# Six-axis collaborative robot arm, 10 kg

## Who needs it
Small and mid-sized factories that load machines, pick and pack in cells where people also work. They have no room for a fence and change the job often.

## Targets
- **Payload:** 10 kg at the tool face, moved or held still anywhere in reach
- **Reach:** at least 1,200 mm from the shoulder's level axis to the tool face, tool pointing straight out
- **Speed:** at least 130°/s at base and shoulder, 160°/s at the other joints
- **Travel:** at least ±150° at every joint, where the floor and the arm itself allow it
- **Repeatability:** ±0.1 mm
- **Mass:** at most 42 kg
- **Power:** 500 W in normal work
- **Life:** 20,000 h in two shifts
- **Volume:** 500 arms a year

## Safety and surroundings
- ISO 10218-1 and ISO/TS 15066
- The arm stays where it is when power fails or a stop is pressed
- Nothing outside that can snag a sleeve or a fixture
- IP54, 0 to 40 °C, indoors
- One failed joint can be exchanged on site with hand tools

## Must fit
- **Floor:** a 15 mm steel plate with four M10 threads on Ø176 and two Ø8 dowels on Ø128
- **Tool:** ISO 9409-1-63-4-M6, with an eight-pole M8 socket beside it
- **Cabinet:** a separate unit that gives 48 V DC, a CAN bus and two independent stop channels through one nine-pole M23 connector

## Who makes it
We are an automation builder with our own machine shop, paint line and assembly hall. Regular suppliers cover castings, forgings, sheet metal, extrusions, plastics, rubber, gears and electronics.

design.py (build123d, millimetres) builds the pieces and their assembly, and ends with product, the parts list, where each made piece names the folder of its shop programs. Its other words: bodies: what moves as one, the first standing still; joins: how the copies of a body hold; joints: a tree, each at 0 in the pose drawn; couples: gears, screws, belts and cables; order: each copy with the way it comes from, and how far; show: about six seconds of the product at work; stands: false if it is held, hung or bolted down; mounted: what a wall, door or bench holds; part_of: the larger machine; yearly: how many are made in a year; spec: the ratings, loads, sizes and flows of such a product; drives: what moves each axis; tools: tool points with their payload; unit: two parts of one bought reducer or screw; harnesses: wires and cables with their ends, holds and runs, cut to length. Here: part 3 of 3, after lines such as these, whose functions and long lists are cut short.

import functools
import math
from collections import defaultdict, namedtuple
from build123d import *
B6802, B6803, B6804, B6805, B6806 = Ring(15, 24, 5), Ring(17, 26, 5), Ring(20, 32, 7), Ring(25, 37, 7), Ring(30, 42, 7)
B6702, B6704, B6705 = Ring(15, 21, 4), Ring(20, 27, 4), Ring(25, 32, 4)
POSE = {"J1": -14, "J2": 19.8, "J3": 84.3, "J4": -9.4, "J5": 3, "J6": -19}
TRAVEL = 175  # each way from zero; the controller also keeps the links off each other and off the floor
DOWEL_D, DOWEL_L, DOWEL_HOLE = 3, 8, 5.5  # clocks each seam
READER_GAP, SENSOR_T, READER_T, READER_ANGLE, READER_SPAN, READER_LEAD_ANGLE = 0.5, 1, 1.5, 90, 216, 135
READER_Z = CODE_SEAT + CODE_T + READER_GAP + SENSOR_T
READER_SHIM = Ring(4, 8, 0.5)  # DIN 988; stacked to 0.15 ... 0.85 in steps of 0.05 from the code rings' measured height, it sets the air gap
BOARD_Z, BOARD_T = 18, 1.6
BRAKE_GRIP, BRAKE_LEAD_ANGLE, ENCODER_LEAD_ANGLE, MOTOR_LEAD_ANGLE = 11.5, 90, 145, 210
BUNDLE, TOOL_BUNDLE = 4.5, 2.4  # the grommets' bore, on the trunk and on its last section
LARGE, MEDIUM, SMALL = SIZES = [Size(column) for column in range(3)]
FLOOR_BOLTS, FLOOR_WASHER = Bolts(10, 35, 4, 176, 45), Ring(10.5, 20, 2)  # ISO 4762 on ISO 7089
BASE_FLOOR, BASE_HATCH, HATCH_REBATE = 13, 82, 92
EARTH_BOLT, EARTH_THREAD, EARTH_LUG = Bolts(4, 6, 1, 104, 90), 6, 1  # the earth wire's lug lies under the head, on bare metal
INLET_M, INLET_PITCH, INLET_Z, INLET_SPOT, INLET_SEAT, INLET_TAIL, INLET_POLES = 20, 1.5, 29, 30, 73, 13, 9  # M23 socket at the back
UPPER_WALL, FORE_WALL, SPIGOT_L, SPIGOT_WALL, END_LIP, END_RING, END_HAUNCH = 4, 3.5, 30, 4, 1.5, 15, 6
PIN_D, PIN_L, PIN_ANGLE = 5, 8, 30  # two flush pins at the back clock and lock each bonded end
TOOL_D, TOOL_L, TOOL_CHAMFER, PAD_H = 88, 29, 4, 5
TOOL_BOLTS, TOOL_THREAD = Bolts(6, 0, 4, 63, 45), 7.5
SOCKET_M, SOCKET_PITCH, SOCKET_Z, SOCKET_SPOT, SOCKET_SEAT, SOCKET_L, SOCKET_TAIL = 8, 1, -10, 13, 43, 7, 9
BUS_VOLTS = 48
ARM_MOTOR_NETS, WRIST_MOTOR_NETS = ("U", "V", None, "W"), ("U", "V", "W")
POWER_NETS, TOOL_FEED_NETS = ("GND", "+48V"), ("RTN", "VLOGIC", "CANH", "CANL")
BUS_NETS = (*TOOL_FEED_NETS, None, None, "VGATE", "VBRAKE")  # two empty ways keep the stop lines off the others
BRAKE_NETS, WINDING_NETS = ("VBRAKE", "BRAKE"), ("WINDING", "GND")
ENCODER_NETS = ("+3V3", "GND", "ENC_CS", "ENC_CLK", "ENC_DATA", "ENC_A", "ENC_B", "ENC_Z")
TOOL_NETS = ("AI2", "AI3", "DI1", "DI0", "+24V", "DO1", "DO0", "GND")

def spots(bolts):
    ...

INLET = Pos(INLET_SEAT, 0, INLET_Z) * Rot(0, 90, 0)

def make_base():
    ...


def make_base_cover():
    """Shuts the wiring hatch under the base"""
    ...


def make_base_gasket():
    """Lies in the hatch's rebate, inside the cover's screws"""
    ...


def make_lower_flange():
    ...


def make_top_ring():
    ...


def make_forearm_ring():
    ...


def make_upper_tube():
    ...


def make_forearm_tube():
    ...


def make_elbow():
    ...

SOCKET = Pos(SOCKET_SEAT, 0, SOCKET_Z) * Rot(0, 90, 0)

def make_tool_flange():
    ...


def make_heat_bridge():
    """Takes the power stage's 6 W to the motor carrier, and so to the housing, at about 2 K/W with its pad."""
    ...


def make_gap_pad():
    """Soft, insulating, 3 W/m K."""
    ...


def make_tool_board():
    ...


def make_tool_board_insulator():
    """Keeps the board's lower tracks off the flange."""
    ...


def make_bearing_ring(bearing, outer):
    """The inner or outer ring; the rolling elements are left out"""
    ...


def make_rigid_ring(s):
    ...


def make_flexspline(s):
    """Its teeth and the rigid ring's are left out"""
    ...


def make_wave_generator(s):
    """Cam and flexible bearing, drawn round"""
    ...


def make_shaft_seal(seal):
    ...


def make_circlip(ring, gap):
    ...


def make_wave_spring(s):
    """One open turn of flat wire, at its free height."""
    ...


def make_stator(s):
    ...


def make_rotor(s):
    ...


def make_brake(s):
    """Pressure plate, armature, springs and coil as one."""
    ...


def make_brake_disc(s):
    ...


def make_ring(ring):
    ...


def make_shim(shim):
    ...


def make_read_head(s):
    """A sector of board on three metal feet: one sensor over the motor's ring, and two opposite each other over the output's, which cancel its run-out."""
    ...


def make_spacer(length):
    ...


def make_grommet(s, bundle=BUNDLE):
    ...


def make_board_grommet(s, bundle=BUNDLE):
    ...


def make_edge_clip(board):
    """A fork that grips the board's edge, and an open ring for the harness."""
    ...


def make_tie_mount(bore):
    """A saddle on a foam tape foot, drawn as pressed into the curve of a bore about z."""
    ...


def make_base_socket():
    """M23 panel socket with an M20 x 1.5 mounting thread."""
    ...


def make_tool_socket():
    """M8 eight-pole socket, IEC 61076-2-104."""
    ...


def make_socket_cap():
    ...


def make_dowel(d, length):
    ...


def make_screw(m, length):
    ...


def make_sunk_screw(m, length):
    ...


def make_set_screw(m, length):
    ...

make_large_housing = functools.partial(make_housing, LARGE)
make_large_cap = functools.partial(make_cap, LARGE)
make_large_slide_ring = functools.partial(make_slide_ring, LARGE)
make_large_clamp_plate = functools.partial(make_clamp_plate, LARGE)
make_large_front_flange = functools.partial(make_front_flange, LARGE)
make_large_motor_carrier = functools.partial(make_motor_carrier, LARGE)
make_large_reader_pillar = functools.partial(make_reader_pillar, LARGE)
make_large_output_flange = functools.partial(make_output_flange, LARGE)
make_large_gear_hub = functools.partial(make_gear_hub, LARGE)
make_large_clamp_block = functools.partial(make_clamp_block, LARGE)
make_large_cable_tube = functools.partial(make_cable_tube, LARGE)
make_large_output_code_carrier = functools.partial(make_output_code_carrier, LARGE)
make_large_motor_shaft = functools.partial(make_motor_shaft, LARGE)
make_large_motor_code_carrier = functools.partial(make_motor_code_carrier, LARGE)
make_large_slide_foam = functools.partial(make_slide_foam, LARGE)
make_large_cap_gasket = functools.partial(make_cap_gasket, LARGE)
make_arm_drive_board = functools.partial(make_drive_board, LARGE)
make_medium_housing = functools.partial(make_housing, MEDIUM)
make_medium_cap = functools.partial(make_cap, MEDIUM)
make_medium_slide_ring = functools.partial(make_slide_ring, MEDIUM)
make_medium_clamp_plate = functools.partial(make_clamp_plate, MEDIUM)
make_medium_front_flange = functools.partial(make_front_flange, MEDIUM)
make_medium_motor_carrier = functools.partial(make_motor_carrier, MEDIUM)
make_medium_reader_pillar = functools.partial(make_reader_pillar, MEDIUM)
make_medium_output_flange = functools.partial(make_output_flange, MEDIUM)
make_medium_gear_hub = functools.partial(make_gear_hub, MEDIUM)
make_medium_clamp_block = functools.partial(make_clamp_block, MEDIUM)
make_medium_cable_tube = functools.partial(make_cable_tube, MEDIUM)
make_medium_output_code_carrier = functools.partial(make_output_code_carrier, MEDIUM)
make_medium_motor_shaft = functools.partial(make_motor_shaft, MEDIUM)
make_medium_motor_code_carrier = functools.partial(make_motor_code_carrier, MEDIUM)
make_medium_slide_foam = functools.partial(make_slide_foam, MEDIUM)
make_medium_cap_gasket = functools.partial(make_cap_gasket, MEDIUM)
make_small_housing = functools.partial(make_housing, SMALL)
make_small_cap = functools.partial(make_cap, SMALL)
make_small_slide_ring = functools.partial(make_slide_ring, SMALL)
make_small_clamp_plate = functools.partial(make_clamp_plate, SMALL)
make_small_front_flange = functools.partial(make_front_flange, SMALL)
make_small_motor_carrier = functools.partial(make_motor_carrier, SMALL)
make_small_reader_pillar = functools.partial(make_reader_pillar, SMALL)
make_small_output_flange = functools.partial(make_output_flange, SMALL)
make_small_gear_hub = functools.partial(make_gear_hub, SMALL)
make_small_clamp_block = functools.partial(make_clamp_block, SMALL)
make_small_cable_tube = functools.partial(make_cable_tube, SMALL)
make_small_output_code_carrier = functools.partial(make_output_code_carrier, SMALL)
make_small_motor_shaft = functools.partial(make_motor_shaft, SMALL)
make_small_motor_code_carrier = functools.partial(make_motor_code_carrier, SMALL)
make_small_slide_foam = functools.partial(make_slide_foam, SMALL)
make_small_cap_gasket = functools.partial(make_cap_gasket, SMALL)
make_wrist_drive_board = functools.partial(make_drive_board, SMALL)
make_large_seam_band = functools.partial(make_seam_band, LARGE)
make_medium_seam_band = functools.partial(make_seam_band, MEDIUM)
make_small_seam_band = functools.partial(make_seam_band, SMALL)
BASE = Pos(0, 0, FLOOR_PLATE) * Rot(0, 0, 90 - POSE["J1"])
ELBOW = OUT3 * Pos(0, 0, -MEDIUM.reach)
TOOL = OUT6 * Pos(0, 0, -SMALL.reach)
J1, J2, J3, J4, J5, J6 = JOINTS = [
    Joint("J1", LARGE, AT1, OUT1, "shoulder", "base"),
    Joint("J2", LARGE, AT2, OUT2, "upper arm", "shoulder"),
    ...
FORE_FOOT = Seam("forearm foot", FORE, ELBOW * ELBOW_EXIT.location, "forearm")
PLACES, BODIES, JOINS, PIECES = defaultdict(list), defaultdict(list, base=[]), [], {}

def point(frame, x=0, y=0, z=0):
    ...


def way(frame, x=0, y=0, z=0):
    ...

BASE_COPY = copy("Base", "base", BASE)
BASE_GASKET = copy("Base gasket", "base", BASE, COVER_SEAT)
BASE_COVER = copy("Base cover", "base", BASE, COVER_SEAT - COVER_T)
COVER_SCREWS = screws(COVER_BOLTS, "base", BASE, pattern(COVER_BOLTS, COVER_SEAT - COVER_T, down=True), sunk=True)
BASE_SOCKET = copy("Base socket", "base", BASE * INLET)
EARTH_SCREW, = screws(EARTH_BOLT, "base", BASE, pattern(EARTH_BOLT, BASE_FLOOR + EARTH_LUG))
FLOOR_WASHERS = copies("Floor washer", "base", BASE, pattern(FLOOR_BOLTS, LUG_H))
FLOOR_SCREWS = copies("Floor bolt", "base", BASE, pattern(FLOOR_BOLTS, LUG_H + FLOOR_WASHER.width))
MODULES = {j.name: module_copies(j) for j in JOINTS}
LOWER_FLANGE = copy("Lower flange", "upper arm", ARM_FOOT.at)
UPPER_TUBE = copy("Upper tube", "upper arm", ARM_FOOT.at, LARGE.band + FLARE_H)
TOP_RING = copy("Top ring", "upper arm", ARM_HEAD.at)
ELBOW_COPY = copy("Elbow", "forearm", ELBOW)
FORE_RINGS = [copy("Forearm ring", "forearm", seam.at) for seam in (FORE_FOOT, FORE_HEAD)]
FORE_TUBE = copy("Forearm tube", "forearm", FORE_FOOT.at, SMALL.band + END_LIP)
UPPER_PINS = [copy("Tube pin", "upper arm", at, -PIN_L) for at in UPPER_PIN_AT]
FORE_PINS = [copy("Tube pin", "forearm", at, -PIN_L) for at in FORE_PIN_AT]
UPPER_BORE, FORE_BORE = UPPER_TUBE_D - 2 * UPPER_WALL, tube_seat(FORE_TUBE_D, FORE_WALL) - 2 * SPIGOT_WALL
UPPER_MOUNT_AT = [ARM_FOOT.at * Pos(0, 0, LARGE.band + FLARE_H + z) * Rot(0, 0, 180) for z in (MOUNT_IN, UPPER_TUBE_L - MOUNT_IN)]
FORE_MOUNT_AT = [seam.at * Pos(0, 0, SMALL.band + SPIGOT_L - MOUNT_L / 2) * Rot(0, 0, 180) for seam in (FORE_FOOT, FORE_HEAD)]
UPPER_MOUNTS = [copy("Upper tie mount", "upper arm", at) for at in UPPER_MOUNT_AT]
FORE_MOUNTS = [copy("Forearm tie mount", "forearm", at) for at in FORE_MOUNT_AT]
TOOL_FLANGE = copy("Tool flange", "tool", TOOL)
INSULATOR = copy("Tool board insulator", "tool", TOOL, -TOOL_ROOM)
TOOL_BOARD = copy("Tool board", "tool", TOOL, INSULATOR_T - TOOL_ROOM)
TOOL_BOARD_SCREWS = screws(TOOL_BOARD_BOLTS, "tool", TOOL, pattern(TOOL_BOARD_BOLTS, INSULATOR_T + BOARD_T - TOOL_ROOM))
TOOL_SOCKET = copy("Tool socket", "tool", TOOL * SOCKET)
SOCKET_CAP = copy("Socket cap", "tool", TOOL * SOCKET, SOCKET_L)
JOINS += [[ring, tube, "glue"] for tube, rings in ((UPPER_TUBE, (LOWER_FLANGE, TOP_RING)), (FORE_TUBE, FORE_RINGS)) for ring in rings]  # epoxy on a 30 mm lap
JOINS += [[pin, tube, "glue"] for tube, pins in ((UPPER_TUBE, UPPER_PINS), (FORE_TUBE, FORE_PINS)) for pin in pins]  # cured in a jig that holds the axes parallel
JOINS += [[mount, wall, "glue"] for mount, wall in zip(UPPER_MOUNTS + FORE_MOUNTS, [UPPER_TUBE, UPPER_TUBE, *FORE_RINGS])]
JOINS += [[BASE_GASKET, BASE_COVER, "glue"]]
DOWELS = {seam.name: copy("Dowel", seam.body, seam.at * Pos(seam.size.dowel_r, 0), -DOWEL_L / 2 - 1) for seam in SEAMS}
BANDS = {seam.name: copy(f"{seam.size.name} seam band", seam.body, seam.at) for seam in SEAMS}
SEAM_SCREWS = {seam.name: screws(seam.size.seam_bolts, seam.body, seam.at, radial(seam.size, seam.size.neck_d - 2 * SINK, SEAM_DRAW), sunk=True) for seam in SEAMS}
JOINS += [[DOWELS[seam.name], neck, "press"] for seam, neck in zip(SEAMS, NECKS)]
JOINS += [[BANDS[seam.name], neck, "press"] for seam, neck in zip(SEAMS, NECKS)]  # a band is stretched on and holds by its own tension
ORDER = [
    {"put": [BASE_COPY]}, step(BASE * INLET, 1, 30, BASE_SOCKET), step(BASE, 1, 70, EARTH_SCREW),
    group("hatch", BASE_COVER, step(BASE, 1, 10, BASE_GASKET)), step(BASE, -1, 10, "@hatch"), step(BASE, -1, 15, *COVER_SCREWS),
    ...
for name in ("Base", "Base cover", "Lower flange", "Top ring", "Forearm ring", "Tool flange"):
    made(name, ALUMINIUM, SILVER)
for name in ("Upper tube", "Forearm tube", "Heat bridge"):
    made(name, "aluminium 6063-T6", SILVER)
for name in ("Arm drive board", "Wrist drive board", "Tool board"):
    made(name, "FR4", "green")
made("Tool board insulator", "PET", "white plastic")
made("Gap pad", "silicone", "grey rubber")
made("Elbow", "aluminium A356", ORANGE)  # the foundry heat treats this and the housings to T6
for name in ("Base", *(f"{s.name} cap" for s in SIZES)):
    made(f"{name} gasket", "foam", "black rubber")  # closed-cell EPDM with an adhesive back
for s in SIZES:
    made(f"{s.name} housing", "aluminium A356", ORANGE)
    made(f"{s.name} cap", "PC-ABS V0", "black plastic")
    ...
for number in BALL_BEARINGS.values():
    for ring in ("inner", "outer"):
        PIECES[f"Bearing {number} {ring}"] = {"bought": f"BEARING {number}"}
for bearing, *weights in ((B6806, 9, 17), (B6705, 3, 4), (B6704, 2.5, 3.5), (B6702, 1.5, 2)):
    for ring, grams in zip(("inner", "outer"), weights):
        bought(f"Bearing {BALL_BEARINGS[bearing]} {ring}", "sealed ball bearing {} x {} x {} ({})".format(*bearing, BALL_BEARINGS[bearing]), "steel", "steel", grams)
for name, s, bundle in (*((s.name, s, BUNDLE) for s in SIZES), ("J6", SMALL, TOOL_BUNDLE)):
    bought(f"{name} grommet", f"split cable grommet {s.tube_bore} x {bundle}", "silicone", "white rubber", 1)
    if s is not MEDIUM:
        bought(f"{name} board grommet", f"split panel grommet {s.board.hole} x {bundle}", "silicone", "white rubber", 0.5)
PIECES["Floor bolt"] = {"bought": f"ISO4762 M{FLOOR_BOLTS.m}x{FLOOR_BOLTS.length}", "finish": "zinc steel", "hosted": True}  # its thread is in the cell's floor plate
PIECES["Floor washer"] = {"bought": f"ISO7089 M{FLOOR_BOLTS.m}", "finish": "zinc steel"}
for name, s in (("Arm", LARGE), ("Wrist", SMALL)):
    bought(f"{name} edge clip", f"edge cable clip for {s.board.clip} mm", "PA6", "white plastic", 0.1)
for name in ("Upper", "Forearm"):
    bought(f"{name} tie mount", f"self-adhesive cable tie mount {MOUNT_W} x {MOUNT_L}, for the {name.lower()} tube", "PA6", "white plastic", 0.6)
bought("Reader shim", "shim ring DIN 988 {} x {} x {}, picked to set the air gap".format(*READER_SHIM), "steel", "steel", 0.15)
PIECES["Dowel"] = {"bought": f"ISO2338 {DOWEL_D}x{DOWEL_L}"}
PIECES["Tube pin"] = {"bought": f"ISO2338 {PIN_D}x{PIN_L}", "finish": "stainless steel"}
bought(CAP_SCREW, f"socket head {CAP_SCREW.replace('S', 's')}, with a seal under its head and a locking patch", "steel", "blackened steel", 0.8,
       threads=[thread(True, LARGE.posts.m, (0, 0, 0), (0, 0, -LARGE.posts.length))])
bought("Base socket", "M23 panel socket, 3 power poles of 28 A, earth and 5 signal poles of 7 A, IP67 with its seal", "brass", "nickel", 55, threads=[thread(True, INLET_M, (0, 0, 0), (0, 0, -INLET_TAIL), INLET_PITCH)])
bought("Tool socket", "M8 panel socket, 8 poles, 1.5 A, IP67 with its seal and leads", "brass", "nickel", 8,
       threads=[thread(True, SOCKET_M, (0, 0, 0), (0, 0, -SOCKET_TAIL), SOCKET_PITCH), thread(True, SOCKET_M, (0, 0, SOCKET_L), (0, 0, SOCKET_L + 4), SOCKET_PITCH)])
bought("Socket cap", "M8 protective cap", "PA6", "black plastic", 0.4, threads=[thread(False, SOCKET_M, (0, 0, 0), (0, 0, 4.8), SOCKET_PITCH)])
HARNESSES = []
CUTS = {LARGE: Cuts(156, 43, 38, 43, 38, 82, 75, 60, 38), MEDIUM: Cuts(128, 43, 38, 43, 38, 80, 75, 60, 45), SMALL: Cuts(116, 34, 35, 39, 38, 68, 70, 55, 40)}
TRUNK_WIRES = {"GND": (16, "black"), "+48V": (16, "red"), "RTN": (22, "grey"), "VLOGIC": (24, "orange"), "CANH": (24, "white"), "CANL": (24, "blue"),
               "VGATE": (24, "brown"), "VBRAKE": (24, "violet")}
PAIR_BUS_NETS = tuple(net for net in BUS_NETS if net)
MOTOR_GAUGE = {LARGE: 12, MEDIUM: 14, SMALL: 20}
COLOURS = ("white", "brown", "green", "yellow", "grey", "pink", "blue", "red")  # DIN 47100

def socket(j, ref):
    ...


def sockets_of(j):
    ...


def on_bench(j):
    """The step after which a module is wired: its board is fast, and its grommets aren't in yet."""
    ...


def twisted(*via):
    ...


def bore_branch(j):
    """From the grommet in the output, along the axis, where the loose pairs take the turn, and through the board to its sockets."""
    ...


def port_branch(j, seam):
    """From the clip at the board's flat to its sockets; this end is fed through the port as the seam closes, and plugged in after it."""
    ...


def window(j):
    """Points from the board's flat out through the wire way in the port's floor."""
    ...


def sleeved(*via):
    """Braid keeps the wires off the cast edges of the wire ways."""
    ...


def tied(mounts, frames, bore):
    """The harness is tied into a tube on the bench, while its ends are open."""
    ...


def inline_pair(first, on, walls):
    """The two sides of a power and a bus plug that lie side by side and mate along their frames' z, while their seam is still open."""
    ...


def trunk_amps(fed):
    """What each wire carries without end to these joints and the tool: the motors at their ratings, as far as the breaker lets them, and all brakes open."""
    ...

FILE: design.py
def trunk(name, fed, first, last, branches, runs, after):
    """One section of the daisy chain: power, the logic rail with its return, CAN and the stop lines, each a pair that is twisted from plug to plug.
    The wire is fine-stranded PTFE, which slides on itself and bears the joints' turn. The tool's section has no power pair and no stop lines."""
    ends, holds = ({key: value for branch in branches for key, value in branch[k].items()} for k in (0, 1))
    nets, amps = tuple(TRUNK_WIRES) if fed else TOOL_FEED_NETS, trunk_amps(fed)

    def pin(end, net):
        bus = PAIR_BUS_NETS if end == "pair" else BUS_NETS
        plug, row = (end, nets) if end in ends else (f"{end} power", POWER_NETS) if net in POWER_NETS else (f"{end} bus", bus)
        return f"{plug}.{row.index(net) + 1}"

    wires = [["RTN>GND" if (last, net) == ("tool", "RTN") else net, pin(first, net), pin(last, net), "AWG{} {} PTFE flex".format(*TRUNK_WIRES[net]), round(amps[net], 2)]
             for net in nets]
    HARNESSES.append({"name": name, "after": after, "ends": ends, "holds": holds, "runs": [*runs, *(run for branch in branches for run in branch[2])], "wires": wires})


def leads(name, end, plug, run, nets, kinds, amps, after):
    pins = [(pin, net) for pin, net in enumerate(nets, 1) if net]
    HARNESSES.append({"name": name, "after": after, "ends": {"unit": {"by": "lead", **end}, "plug": plug}, "runs": [["unit", *run, "plug"]],
                      "wires": [[net, f"unit.{k}", f"plug.{pin}", kind, amps] for k, ((pin, net), kind) in enumerate(zip(pins, kinds), 1)]})


def joint_leads(j):
    """Motor, brake and encoder come with their leads, which rise through the notches in the board's edge and plug in on top of it."""
    s, c, at, cuts = j.size, MODULES[j.name], j.housing, CUTS[j.size]
    motor, brake, reader, encoder = (at * Rot(0, 0, angle) for angle in (MOTOR_LEAD_ANGLE, BRAKE_LEAD_ANGLE, READER_LEAD_ANGLE, ENCODER_LEAD_ANGLE))
    notch, top, (r, _, slot) = s.board.d / 2 - s.board.notch / 4, s.z_board + BOARD_T, s.lead_slot

    def coil(y):
        return {"on": c["stator"], "at": point(motor, r, y, s.z_stack + s.stator.width + s.end_turn), "out": way(at, z=1), "row": way(motor, y=1)}

    def over(frame, name, y=0):
        """Up through a notch, and over to an upright socket."""
        middle = (Vector(point(frame, notch, y, top + 12)) + Vector(point(at, *sockets_of(j)[name], top + 12))) / 2
        return [point(frame, notch, y, top), [round(v, 3) for v in middle]]

    leads(f"{j.name} motor", coil(1), {**socket(j, "J5"), "fitted_in_place": True}, [cuts.motor, point(motor, notch, 1, top)], WRIST_MOTOR_NETS if s is SMALL else ARM_MOTOR_NETS,
          [f"AWG{MOTOR_GAUGE[s]} {colour} PTFE flex" for colour in ("brown", "black", "grey")], s.motor_amps, on_bench(j))
    leads(f"{j.name} winding", coil(2 - slot / 2), {**socket(j, "J8"), "fitted_in_place": True}, [cuts.winding, *over(motor, "winding", -s.board.notch / 2)], WINDING_NETS,
          2 * ["AWG28 white PTFE"], 0.01, on_bench(j))
    leads(f"{j.name} brake", {"on": c["brake"], "at": point(brake, s.brake.d / 2, 0, s.z_brake + 8), "out": way(brake, x=1), "row": way(brake, y=1)}, socket(j, "J6"),
          [cuts.brake, *over(brake, "brake")], BRAKE_NETS, ["AWG26 red PTFE", "AWG26 blue PTFE"], round(s.brake_watts / BUS_VOLTS, 2), on_bench(j))
    leads(f"{j.name} encoder", {"on": c["encoder read head"], "at": point(reader, s.brake.d / 2, 0, s.z_code + READER_Z + READER_T / 2), "out": way(reader, x=1), "row": way(reader, y=1)},
          socket(j, "J7"), [cuts.encoder, *over(encoder, "encoder")], ENCODER_NETS, [f"AWG30 {colour} PTFE" for colour in COLOURS], 0.1, on_bench(j))


INLET_END = {"inlet": {"on": BASE_SOCKET, "by": "solder", "at": point(BASE * INLET, z=-INLET_TAIL), "out": way(BASE * INLET, z=-1), "row": way(BASE, y=1), "pitch": 2.4}}
EARTH_ENDS = {"inlet": {"on": BASE_SOCKET, "by": "solder", "at": point(BASE * INLET, 6, 0, -INLET_TAIL), "out": way(BASE * INLET, z=-1)},
              "lug": {"on": EARTH_SCREW, "by": f"ring M{EARTH_BOLT.m}", "at": point(BASE, *spots(EARTH_BOLT)[0], BASE_FLOOR), "out": way(BASE, 0.8, -0.6), "row": way(BASE, z=1)}}
BASE_PAIR = inline_pair("Inlet", BASE_COPY, [BASE * Pos(0, y, BASE_FLOOR) * Rot(0, -90, 0) for y in (-52, -41)])
ELBOW_PAIR = inline_pair("J3 to elbow", FORE_RINGS[0], [FORE_FOOT.at * Rot(0, 0, angle) * Pos(END_RING - SMALL.rim / 2, 0, 2) for angle in (20, -20)])
HARNESSES.append({"name": "Earth", "after": EARTH_SCREW, "ends": EARTH_ENDS, "runs": [["inlet", 75, "lug"]], "wires": [["PE", "inlet.1", "lug.1", "1.5 mm2 green-yellow"]]})
trunk("Inlet", JOINTS, "inlet", "pair", [(INLET_END, {}, []), BASE_PAIR[0]], [twisted("inlet", 84, "pair power"), twisted("inlet", 78, "pair bus")], EARTH_SCREW)
trunk("Base to J1", JOINTS, "pair", "J1", [BASE_PAIR[1], bore_branch(J1)],
      [twisted("pair power", 150, point(BASE, -48, -17, INLET_Z), point(BASE, -22, 12, INLET_Z), "J1 output"),
       twisted("pair bus", 130, point(BASE, -38, -15, INLET_Z), point(BASE, -18, 4, INLET_Z), "J1 output")], on_bench(J1))
trunk("J1 to J2", JOINTS[1:], "J1", "J2", [port_branch(J1, "J2"), bore_branch(J2)], [sleeved("J1 clip", 109, *window(J1), "J2 output")], on_bench(J2))
trunk("J2 to J3", JOINTS[2:], "J2", "J3", [port_branch(J2, "arm foot"), port_branch(J3, "arm head"), tied(UPPER_MOUNTS, UPPER_MOUNT_AT, UPPER_BORE)],
      [sleeved("J2 clip", 150, *window(J2), "tie 1", 310, "tie 2", 135, *window(J3)[::-1], "J3 clip")], UPPER_MOUNTS[-1])
trunk("J3 to elbow", JOINTS[3:], "J3", "pair", [bore_branch(J3), ELBOW_PAIR[0]],
      [sleeved("J3 output", 150, point(ELBOW, -8, side * 18, -18), point(ELBOW, 25, side * 24, -35), end) for end, side in (("pair power", -1), ("pair bus", 1))], on_bench(J3))
trunk("Elbow to J4", JOINTS[3:], "pair", "J4", [ELBOW_PAIR[1], port_branch(J4, "forearm head"), tied(FORE_MOUNTS, FORE_MOUNT_AT, FORE_BORE)],
      [twisted("pair power", 24, "tie 1"), twisted("pair bus", 26, "tie 1"), sleeved("tie 1", 328, "tie 2", 92, *window(J4)[::-1], "J4 clip")], FORE_MOUNTS[-1])
trunk("J4 to J5", JOINTS[4:], "J4", "J5", [bore_branch(J4), port_branch(J5, "J4")], [sleeved("J4 output", 77, *window(J5)[::-1], "J5 clip")], on_bench(J4))
trunk("J5 to J6", JOINTS[5:], "J5", "J6", [bore_branch(J5), port_branch(J6, "J5")], [sleeved("J5 output", 77, *window(J6)[::-1], "J6 clip")], on_bench(J5))
trunk("J6 to tool", [], "J6", "tool", [bore_branch(J6), ({"tool": {"board": TOOL_BOARD, "ref": "J1"}}, {}, [])],
      [twisted("J6 output", 85, point(TOOL, 12, 2, -3), point(TOOL, 14, 17, -4), point(TOOL, -5, 19, -6), "tool")], on_bench(J6))
leads("Tool socket", {"on": TOOL_SOCKET, "at": point(TOOL * SOCKET, z=-SOCKET_TAIL), "out": way(TOOL, x=-1), "row": way(TOOL, y=1), "pitch": 0.8},
      {"board": TOOL_BOARD, "ref": "J2", "fitted_in_place": True}, [38, point(TOOL, 16, 2, SOCKET_Z + 1)], TOOL_NETS, [f"AWG28 {colour} PTFE" for colour in COLOURS], 0.8, TOOL_SOCKET)
for j in JOINTS:
    joint_leads(j)


def placed(piece, shape):
    return [place * shape for place in PLACES[piece]]


if __name__ == "__main__":
    assembly = Compound(children=[
        *placed("Base", make_base()),  # Base
        *placed("Base gasket", make_base_gasket()),  # Base gasket
        *placed("Base cover", make_base_cover()),  # Base cover
        *placed("Sunk screw M3x8", make_sunk_screw(3, 8)),  # Sunk screw M3x8
        *placed("Base socket", make_base_socket()),  # Base socket
        *placed("Screw M4x6", make_screw(4, 6)),  # Screw M4x6
        *placed("Large housing", make_large_housing()),  # Large housing
        *placed("Large cap", make_large_cap()),  # Large cap
        *placed("Large slide ring", make_large_slide_ring()),  # Large slide ring
        *placed("Large clamp plate", make_large_clamp_plate()),  # Large clamp plate
        *placed("Large crossed roller outer", make_bearing_ring(LARGE.roller, outer=True)),  # Large crossed roller outer
        *placed("Large rigid ring", make_rigid_ring(LARGE)),  # Large rigid ring
        *placed("Large front flange", make_large_front_flange()),  # Large front flange
        *placed("Large shaft seal", make_shaft_seal(LARGE.seal)),  # Large shaft seal
        *placed("Large motor carrier", make_large_motor_carrier()),  # Large motor carrier
        *placed("Large stator", make_stator(LARGE)),  # Large stator
        *placed("Large wave spring", make_wave_spring(LARGE)),  # Large wave spring
        *placed("Large brake", make_brake(LARGE)),  # Large brake
        *placed("Large bore circlip", make_circlip(LARGE.bore_circlip, gap=6)),  # Large bore circlip
        *placed("Large reader pillar", make_large_reader_pillar()),  # Large reader pillar
        *placed("Large encoder read head", make_read_head(LARGE)),  # Large encoder read head
        *placed("Large board grommet", make_board_grommet(LARGE)),  # Large board grommet
        *placed("Large output flange", make_large_output_flange()),  # Large output flange
        *placed("Large gear hub", make_large_gear_hub()),  # Large gear hub
        *placed("Large crossed roller inner", make_bearing_ring(LARGE.roller, outer=False)),  # Large crossed roller inner
        *placed("Large flexspline", make_flexspline(LARGE)),  # Large flexspline
        *placed("Large clamp block", make_large_clamp_block()),  # Large clamp block
        *placed("Large cable tube", make_large_cable_tube()),  # Large cable tube
        *placed("Large grommet", make_grommet(LARGE)),  # Large grommet
        *placed("Large output code carrier", make_large_output_code_carrier()),  # Large output code carrier
        *placed("Large output code ring", make_ring(LARGE.output_code)),  # Large output code ring
        *placed("Large motor shaft", make_large_motor_shaft()),  # Large motor shaft
        *placed("Large wave generator", make_wave_generator(LARGE)),  # Large wave generator
        *placed("Large circlip", make_circlip(LARGE.circlip, gap=2)),  # Large circlip
        *placed("Large rotor", make_rotor(LARGE)),  # Large rotor
        *placed("Large brake disc", make_brake_disc(LARGE)),  # Large brake disc
        *placed("Large motor code carrier", make_large_motor_code_carrier()),  # Large motor code carrier
        *placed("Large motor code ring", make_ring(LARGE.motor_code)),  # Large motor code ring
        *placed("Large slide foam", make_large_slide_foam()),  # Large slide foam
        *placed("Large inner seal", make_shaft_seal(LARGE.inner_seal)),  # Large inner seal
        *placed("Bearing 6705 inner", make_bearing_ring(B6705, outer=False)),  # Bearing 6705 inner
        *placed("Bearing 6705 outer", make_bearing_ring(B6705, outer=True)),  # Bearing 6705 outer
        *placed("Bearing 6806 inner", make_bearing_ring(B6806, outer=False)),  # Bearing 6806 inner
        *placed("Bearing 6806 outer", make_bearing_ring(B6806, outer=True)),  # Bearing 6806 outer
        *placed("Bearing 6805 inner", make_bearing_ring(B6805, outer=False)),  # Bearing 6805 inner
        *placed("Bearing 6805 outer", make_bearing_ring(B6805, outer=True)),  # Bearing 6805 outer
        *placed("Large cap gasket", make_large_cap_gasket()),  # Large cap gasket
        *placed("Arm drive board", make_arm_drive_board()),  # Arm drive board
        *placed("Arm edge clip", make_edge_clip(LARGE.board)),  # Arm edge clip
        *placed("Spacer 36", make_spacer(36)),  # Spacer 36
        *placed("Heat bridge", make_heat_bridge()),  # Heat bridge
        *placed("Gap pad", make_gap_pad()),  # Gap pad
        *placed("Screw M4x8", make_screw(4, 8)),  # Screw M4x8
        *placed("Set screw M2x5", make_set_screw(2, 5)),  # Set screw M2x5
        *placed("Set screw M2x3", make_set_screw(2, 3)),  # Set screw M2x3
        *placed("Sealing screw M3x8", make_screw(3, 8)),  # Sealing screw M3x8
        *placed("Screw M6x20", make_screw(6, 20)),  # Screw M6x20
        *placed("Screw M8x20", make_screw(8, 20)),  # Screw M8x20
        *placed("Screw M4x12", make_screw(4, 12)),  # Screw M4x12
        *placed("Screw M5x22", make_screw(5, 22)),  # Screw M5x22
        *placed("Screw M4x16", make_screw(4, 16)),  # Screw M4x16
        *placed("Reader shim", make_shim(READER_SHIM)),  # Reader shim
        *placed("Screw M2x6", make_screw(2, 6)),  # Screw M2x6
        *placed("Medium housing", make_medium_housing()),  # Medium housing
        *placed("Medium cap", make_medium_cap()),  # Medium cap
        *placed("Medium slide ring", make_medium_slide_ring()),  # Medium slide ring

        *placed("Medium clamp plate", make_medium_clamp_plate()),  # Medium clamp plate
        *placed("Medium crossed roller outer", make_bearing_ring(MEDIUM.roller, outer=True)),  # Medium crossed roller outer
        *placed("Medium rigid ring", make_rigid_ring(MEDIUM)),  # Medium rigid ring
        *placed("Medium front flange", make_medium_front_flange()),  # Medium front flange
        *placed("Medium shaft seal", make_shaft_seal(MEDIUM.seal)),  # Medium shaft seal
        *placed("Medium motor carrier", make_medium_motor_carrier()),  # Medium motor carrier
        *placed("Medium stator", make_stator(MEDIUM)),  # Medium stator
        *placed("Medium wave spring", make_wave_spring(MEDIUM)),  # Medium wave spring
        *placed("Medium brake", make_brake(MEDIUM)),  # Medium brake
        *placed("Medium bore circlip", make_circlip(MEDIUM.bore_circlip, gap=6)),  # Medium bore circlip
        *placed("Medium reader pillar", make_medium_reader_pillar()),  # Medium reader pillar
        *placed("Medium encoder read head", make_read_head(MEDIUM)),  # Medium encoder read head
        *placed("Medium output flange", make_medium_output_flange()),  # Medium output flange
        *placed("Medium gear hub", make_medium_gear_hub()),  # Medium gear hub
        *placed("Medium crossed roller inner", make_bearing_ring(MEDIUM.roller, outer=False)),  # Medium crossed roller inner
        *placed("Medium flexspline", make_flexspline(MEDIUM)),  # Medium flexspline
        *placed("Medium clamp block", make_medium_clamp_block()),  # Medium clamp block
        *placed("Medium cable tube", make_medium_cable_tube()),  # Medium cable tube
        *placed("Medium grommet", make_grommet(MEDIUM)),  # Medium grommet
        *placed("Medium output code carrier", make_medium_output_code_carrier()),  # Medium output code carrier
        *placed("Medium output code ring", make_ring(MEDIUM.output_code)),  # Medium output code ring
        *placed("Medium motor shaft", make_medium_motor_shaft()),  # Medium motor shaft
        *placed("Medium wave generator", make_wave_generator(MEDIUM)),  # Medium wave generator
        *placed("Medium circlip", make_circlip(MEDIUM.circlip, gap=2)),  # Medium circlip
        *placed("Medium rotor", make_rotor(MEDIUM)),  # Medium rotor
        *placed("Medium brake disc", make_brake_disc(MEDIUM)),  # Medium brake disc
        *placed("Medium motor code carrier", make_medium_motor_code_carrier()),  # Medium motor code carrier
        *placed("Medium motor code ring", make_ring(MEDIUM.motor_code)),  # Medium motor code ring
        *placed("Medium slide foam", make_medium_slide_foam()),  # Medium slide foam
        *placed("Medium inner seal", make_shaft_seal(MEDIUM.inner_seal)),  # Medium inner seal
        *placed("Bearing 6704 inner", make_bearing_ring(B6704, outer=False)),  # Bearing 6704 inner
        *placed("Bearing 6704 outer", make_bearing_ring(B6704, outer=True)),  # Bearing 6704 outer
        *placed("Bearing 6804 inner", make_bearing_ring(B6804, outer=False)),  # Bearing 6804 inner
        *placed("Bearing 6804 outer", make_bearing_ring(B6804, outer=True)),  # Bearing 6804 outer
        *placed("Medium cap gasket", make_medium_cap_gasket()),  # Medium cap gasket
        *placed("Spacer 34", make_spacer(34)),  # Spacer 34
        *placed("Spacer 8", make_spacer(8)),  # Spacer 8
        *placed("Screw M5x16", make_screw(5, 16)),  # Screw M5x16
        *placed("Screw M6x16", make_screw(6, 16)),  # Screw M6x16
        *placed("Screw M3x10", make_screw(3, 10)),  # Screw M3x10
        *placed("Screw M3x12", make_screw(3, 12)),  # Screw M3x12
        *placed("Screw M3x16", make_screw(3, 16)),  # Screw M3x16
        *placed("Small housing", make_small_housing()),  # Small housing
        *placed("Small cap", make_small_cap()),  # Small cap
        *placed("Small slide ring", make_small_slide_ring()),  # Small slide ring
        *placed("Small clamp plate", make_small_clamp_plate()),  # Small clamp plate
        *placed("Small crossed roller outer", make_bearing_ring(SMALL.roller, outer=True)),  # Small crossed roller outer
        *placed("Small rigid ring", make_rigid_ring(SMALL)),  # Small rigid ring
        *placed("Small front flange", make_small_front_flange()),  # Small front flange
        *placed("Small shaft seal", make_shaft_seal(SMALL.seal)),  # Small shaft seal
        *placed("Small motor carrier", make_small_motor_carrier()),  # Small motor carrier
        *placed("Small stator", make_stator(SMALL)),  # Small stator
        *placed("Small wave spring", make_wave_spring(SMALL)),  # Small wave spring
        *placed("Small brake", make_brake(SMALL)),  # Small brake
        *placed("Small bore circlip", make_circlip(SMALL.bore_circlip, gap=6)),  # Small bore circlip
        *placed("Small reader pillar", make_small_reader_pillar()),  # Small reader pillar
        *placed("Small encoder read head", make_read_head(SMALL)),  # Small encoder read head
        *placed("Small board grommet", make_board_grommet(SMALL)),  # Small board grommet
        *placed("Small output flange", make_small_output_flange()),  # Small output flange
        *placed("Small gear hub", make_small_gear_hub()),  # Small gear hub
        *placed("Small crossed roller inner", make_bearing_ring(SMALL.roller, outer=False)),  # Small crossed roller inner
        *placed("Small flexspline", make_flexspline(SMALL)),  # Small flexspline
        *placed("Small clamp block", make_small_clamp_block()),  # Small clamp block
        *placed("Small cable tube", make_small_cable_tube()),  # Small cable tube
        *placed("Small grommet", make_grommet(SMALL)),  # Small grommet
        *placed("Small output code carrier", make_small_output_code_carrier()),  # Small output code carrier
        *placed("Small output code ring", make_ring(SMALL.output_code)),  # Small output code ring
        *placed("Small motor shaft", make_small_motor_shaft()),  # Small motor shaft
        *placed("Small wave generator", make_wave_generator(SMALL)),  # Small wave generator
        *placed("Small circlip", make_circlip(SMALL.circlip, gap=2)),  # Small circlip
        *placed("Small rotor", make_rotor(SMALL)),  # Small rotor
        *placed("Small brake disc", make_brake_disc(SMALL)),  # Small brake disc
        *placed("Small motor code carrier", make_small_motor_code_carrier()),  # Small motor code carrier
        *placed("Small motor code ring", make_ring(SMALL.motor_code)),  # Small motor code ring
        *placed("Small slide foam", make_small_slide_foam()),  # Small slide foam
        *placed("Small inner seal", make_shaft_seal(SMALL.inner_seal)),  # Small inner seal
        *placed("Bearing 6702 inner", make_bearing_ring(B6702, outer=False)),  # Bearing 6702 inner
        *placed("Bearing 6702 outer", make_bearing_ring(B6702, outer=True)),  # Bearing 6702 outer
        *placed("Bearing 6803 inner", make_bearing_ring(B6803, outer=False)),  # Bearing 6803 inner
        *placed("Bearing 6803 outer", make_bearing_ring(B6803, outer=True)),  # Bearing 6803 outer
        *placed("Bearing 6802 inner", make_bearing_ring(B6802, outer=False)),  # Bearing 6802 inner
        *placed("Bearing 6802 outer", make_bearing_ring(B6802, outer=True)),  # Bearing 6802 outer
        *placed("Small cap gasket", make_small_cap_gasket()),  # Small cap gasket
        *placed("Wrist drive board", make_wrist_drive_board()),  # Wrist drive board
        *placed("Wrist edge clip", make_edge_clip(SMALL.board)),  # Wrist edge clip
        *placed("Spacer 32", make_spacer(32)),  # Spacer 32
        *placed("Spacer 12", make_spacer(12)),  # Spacer 12
        *placed("J6 grommet", make_grommet(SMALL, TOOL_BUNDLE)),  # J6 grommet
        *placed("J6 board grommet", make_board_grommet(SMALL, TOOL_BUNDLE)),  # J6 board grommet
        *placed("Screw M2.5x8", make_screw(2.5, 8)),  # Screw M2.5x8
        *placed("Screw M2.5x12", make_screw(2.5, 12)),  # Screw M2.5x12
        *placed("Screw M2.5x16", make_screw(2.5, 16)),  # Screw M2.5x16
        *placed("Lower flange", make_lower_flange()),  # Lower flange
        *placed("Upper tube", make_upper_tube()),  # Upper tube
        *placed("Top ring", make_top_ring()),  # Top ring
        *placed("Elbow", make_elbow()),  # Elbow
        *placed("Forearm ring", make_forearm_ring()),  # Forearm ring
        *placed("Forearm tube", make_forearm_tube()),  # Forearm tube
        *placed("Tube pin", make_dowel(PIN_D, PIN_L)),  # Tube pin
        *placed("Upper tie mount", make_tie_mount(UPPER_BORE)),  # Upper tie mount
        *placed("Forearm tie mount", make_tie_mount(FORE_BORE)),  # Forearm tie mount
        *placed("Tool flange", make_tool_flange()),  # Tool flange
        *placed("Tool board insulator", make_tool_board_insulator()),  # Tool board insulator
        *placed("Tool board", make_tool_board()),  # Tool board
        *placed("Screw M2.5x6", make_screw(2.5, 6)),  # Screw M2.5x6
        *placed("Tool socket", make_tool_socket()),  # Tool socket
        *placed("Socket cap", make_socket_cap()),  # Socket cap
        *placed("Dowel", make_dowel(DOWEL_D, DOWEL_L)),  # Dowel
        *placed("Large seam band", make_large_seam_band()),  # Large seam band
        *placed("Medium seam band", make_medium_seam_band()),  # Medium seam band
        *placed("Small seam band", make_small_seam_band()),  # Small seam band
        *placed("Sunk screw M4x12", make_sunk_screw(4, 12)),  # Sunk screw M4x12
        *placed("Sunk screw M3x10", make_sunk_screw(3, 10)),  # Sunk screw M3x10
        *placed("Floor washer", make_ring(FLOOR_WASHER)),  # Floor washer
        *placed("Floor bolt", make_screw(FLOOR_BOLTS.m, FLOOR_BOLTS.length)),  # Floor bolt
    ])


def hinges(j):
    """The joint, and its rotor on a hinge of its own."""
    parent, child = (j.output_body, j.housing_body) if j in (J1, J2) else (j.housing_body, j.output_body)
    line = {"type": "hinge", "at": point(j.housing, z=j.size.z_roller), "axis": way(j.housing, z=-1 if j in (J2, J3) else 1)}
    return [{"name": j.name, "on": parent, "moves": child, "range": [-TRAVEL - POSE[j.name], TRAVEL - POSE[j.name]], **line},
            {"name": f"{j.name} rotor", "on": j.housing_body, "moves": f"{j.name} rotor", **line}]


product = {
    "name": "Six-axis collaborative robot arm, 10 kg",
    "yearly": 500,
    "pieces": PIECES,
    "bodies": dict(BODIES),
    "joins": JOINS,
    "joints": [hinge for j in JOINTS for hinge in hinges(j)],
    "couples": [{"follows": f"{j.name} rotor", "drive": j.name, "ratio": j.size.ratio if j in (J1, J2) else -j.size.ratio, "unit": True,
                 "between": [MODULES[j.name]["wave generator"], MODULES[j.name]["flexspline"]]} for j in JOINTS],
    "drives": [{"joint": j.name, "by": [MODULES[j.name]["stator"], MODULES[j.name]["rotor"]], "rated": j.size.rated, "peak": j.size.peak,
                "speed": j.size.speed, "brake": True} for j in JOINTS],
    "tools": [{"on": TOOL_FLANGE, "at": point(TOOL, z=-TOOL_L), "payload_kg": 10}],
    "harnesses": HARNESSES,
    "order": ORDER,
    "show": [
        {"move": {"J1": -35, "J2": 15, "J3": 15, "J4": 56, "J5": -3, "J6": -70}, "seconds": 1.3},
        {"move": {"J1": -35, "J2": -5, "J3": 0, "J4": 91, "J5": -3, "J6": -70}, "seconds": 0.8},
        {"move": {"J1": 70, "J2": -15, "J3": -10, "J4": 60, "J5": 60, "J6": 20}, "seconds": 1.4},
        {"move": {"J1": 110, "J2": 22, "J3": 2, "J4": 62, "J5": -3, "J6": 120}, "seconds": 1.2},
        {"move": {"J1": 0, "J2": 0, "J3": 0, "J4": 0, "J5": 0, "J6": 0}, "seconds": 1.5},
    ],
    "stands": False,
    "part_of": "robot cell",  # with its control cabinet, and the floor plate that the floor bolts go into
    "mounted": [BASE_COPY],
    "spec": {"grams": 36600, "volts": 48, "watts": 500, "ip": 54,
             "mates": [[TOOL_FLANGE, f"PCD {TOOL_BOLTS.circle}"], [BASE_COPY, f"PCD {FLOOR_BOLTS.circle}"]]},
}
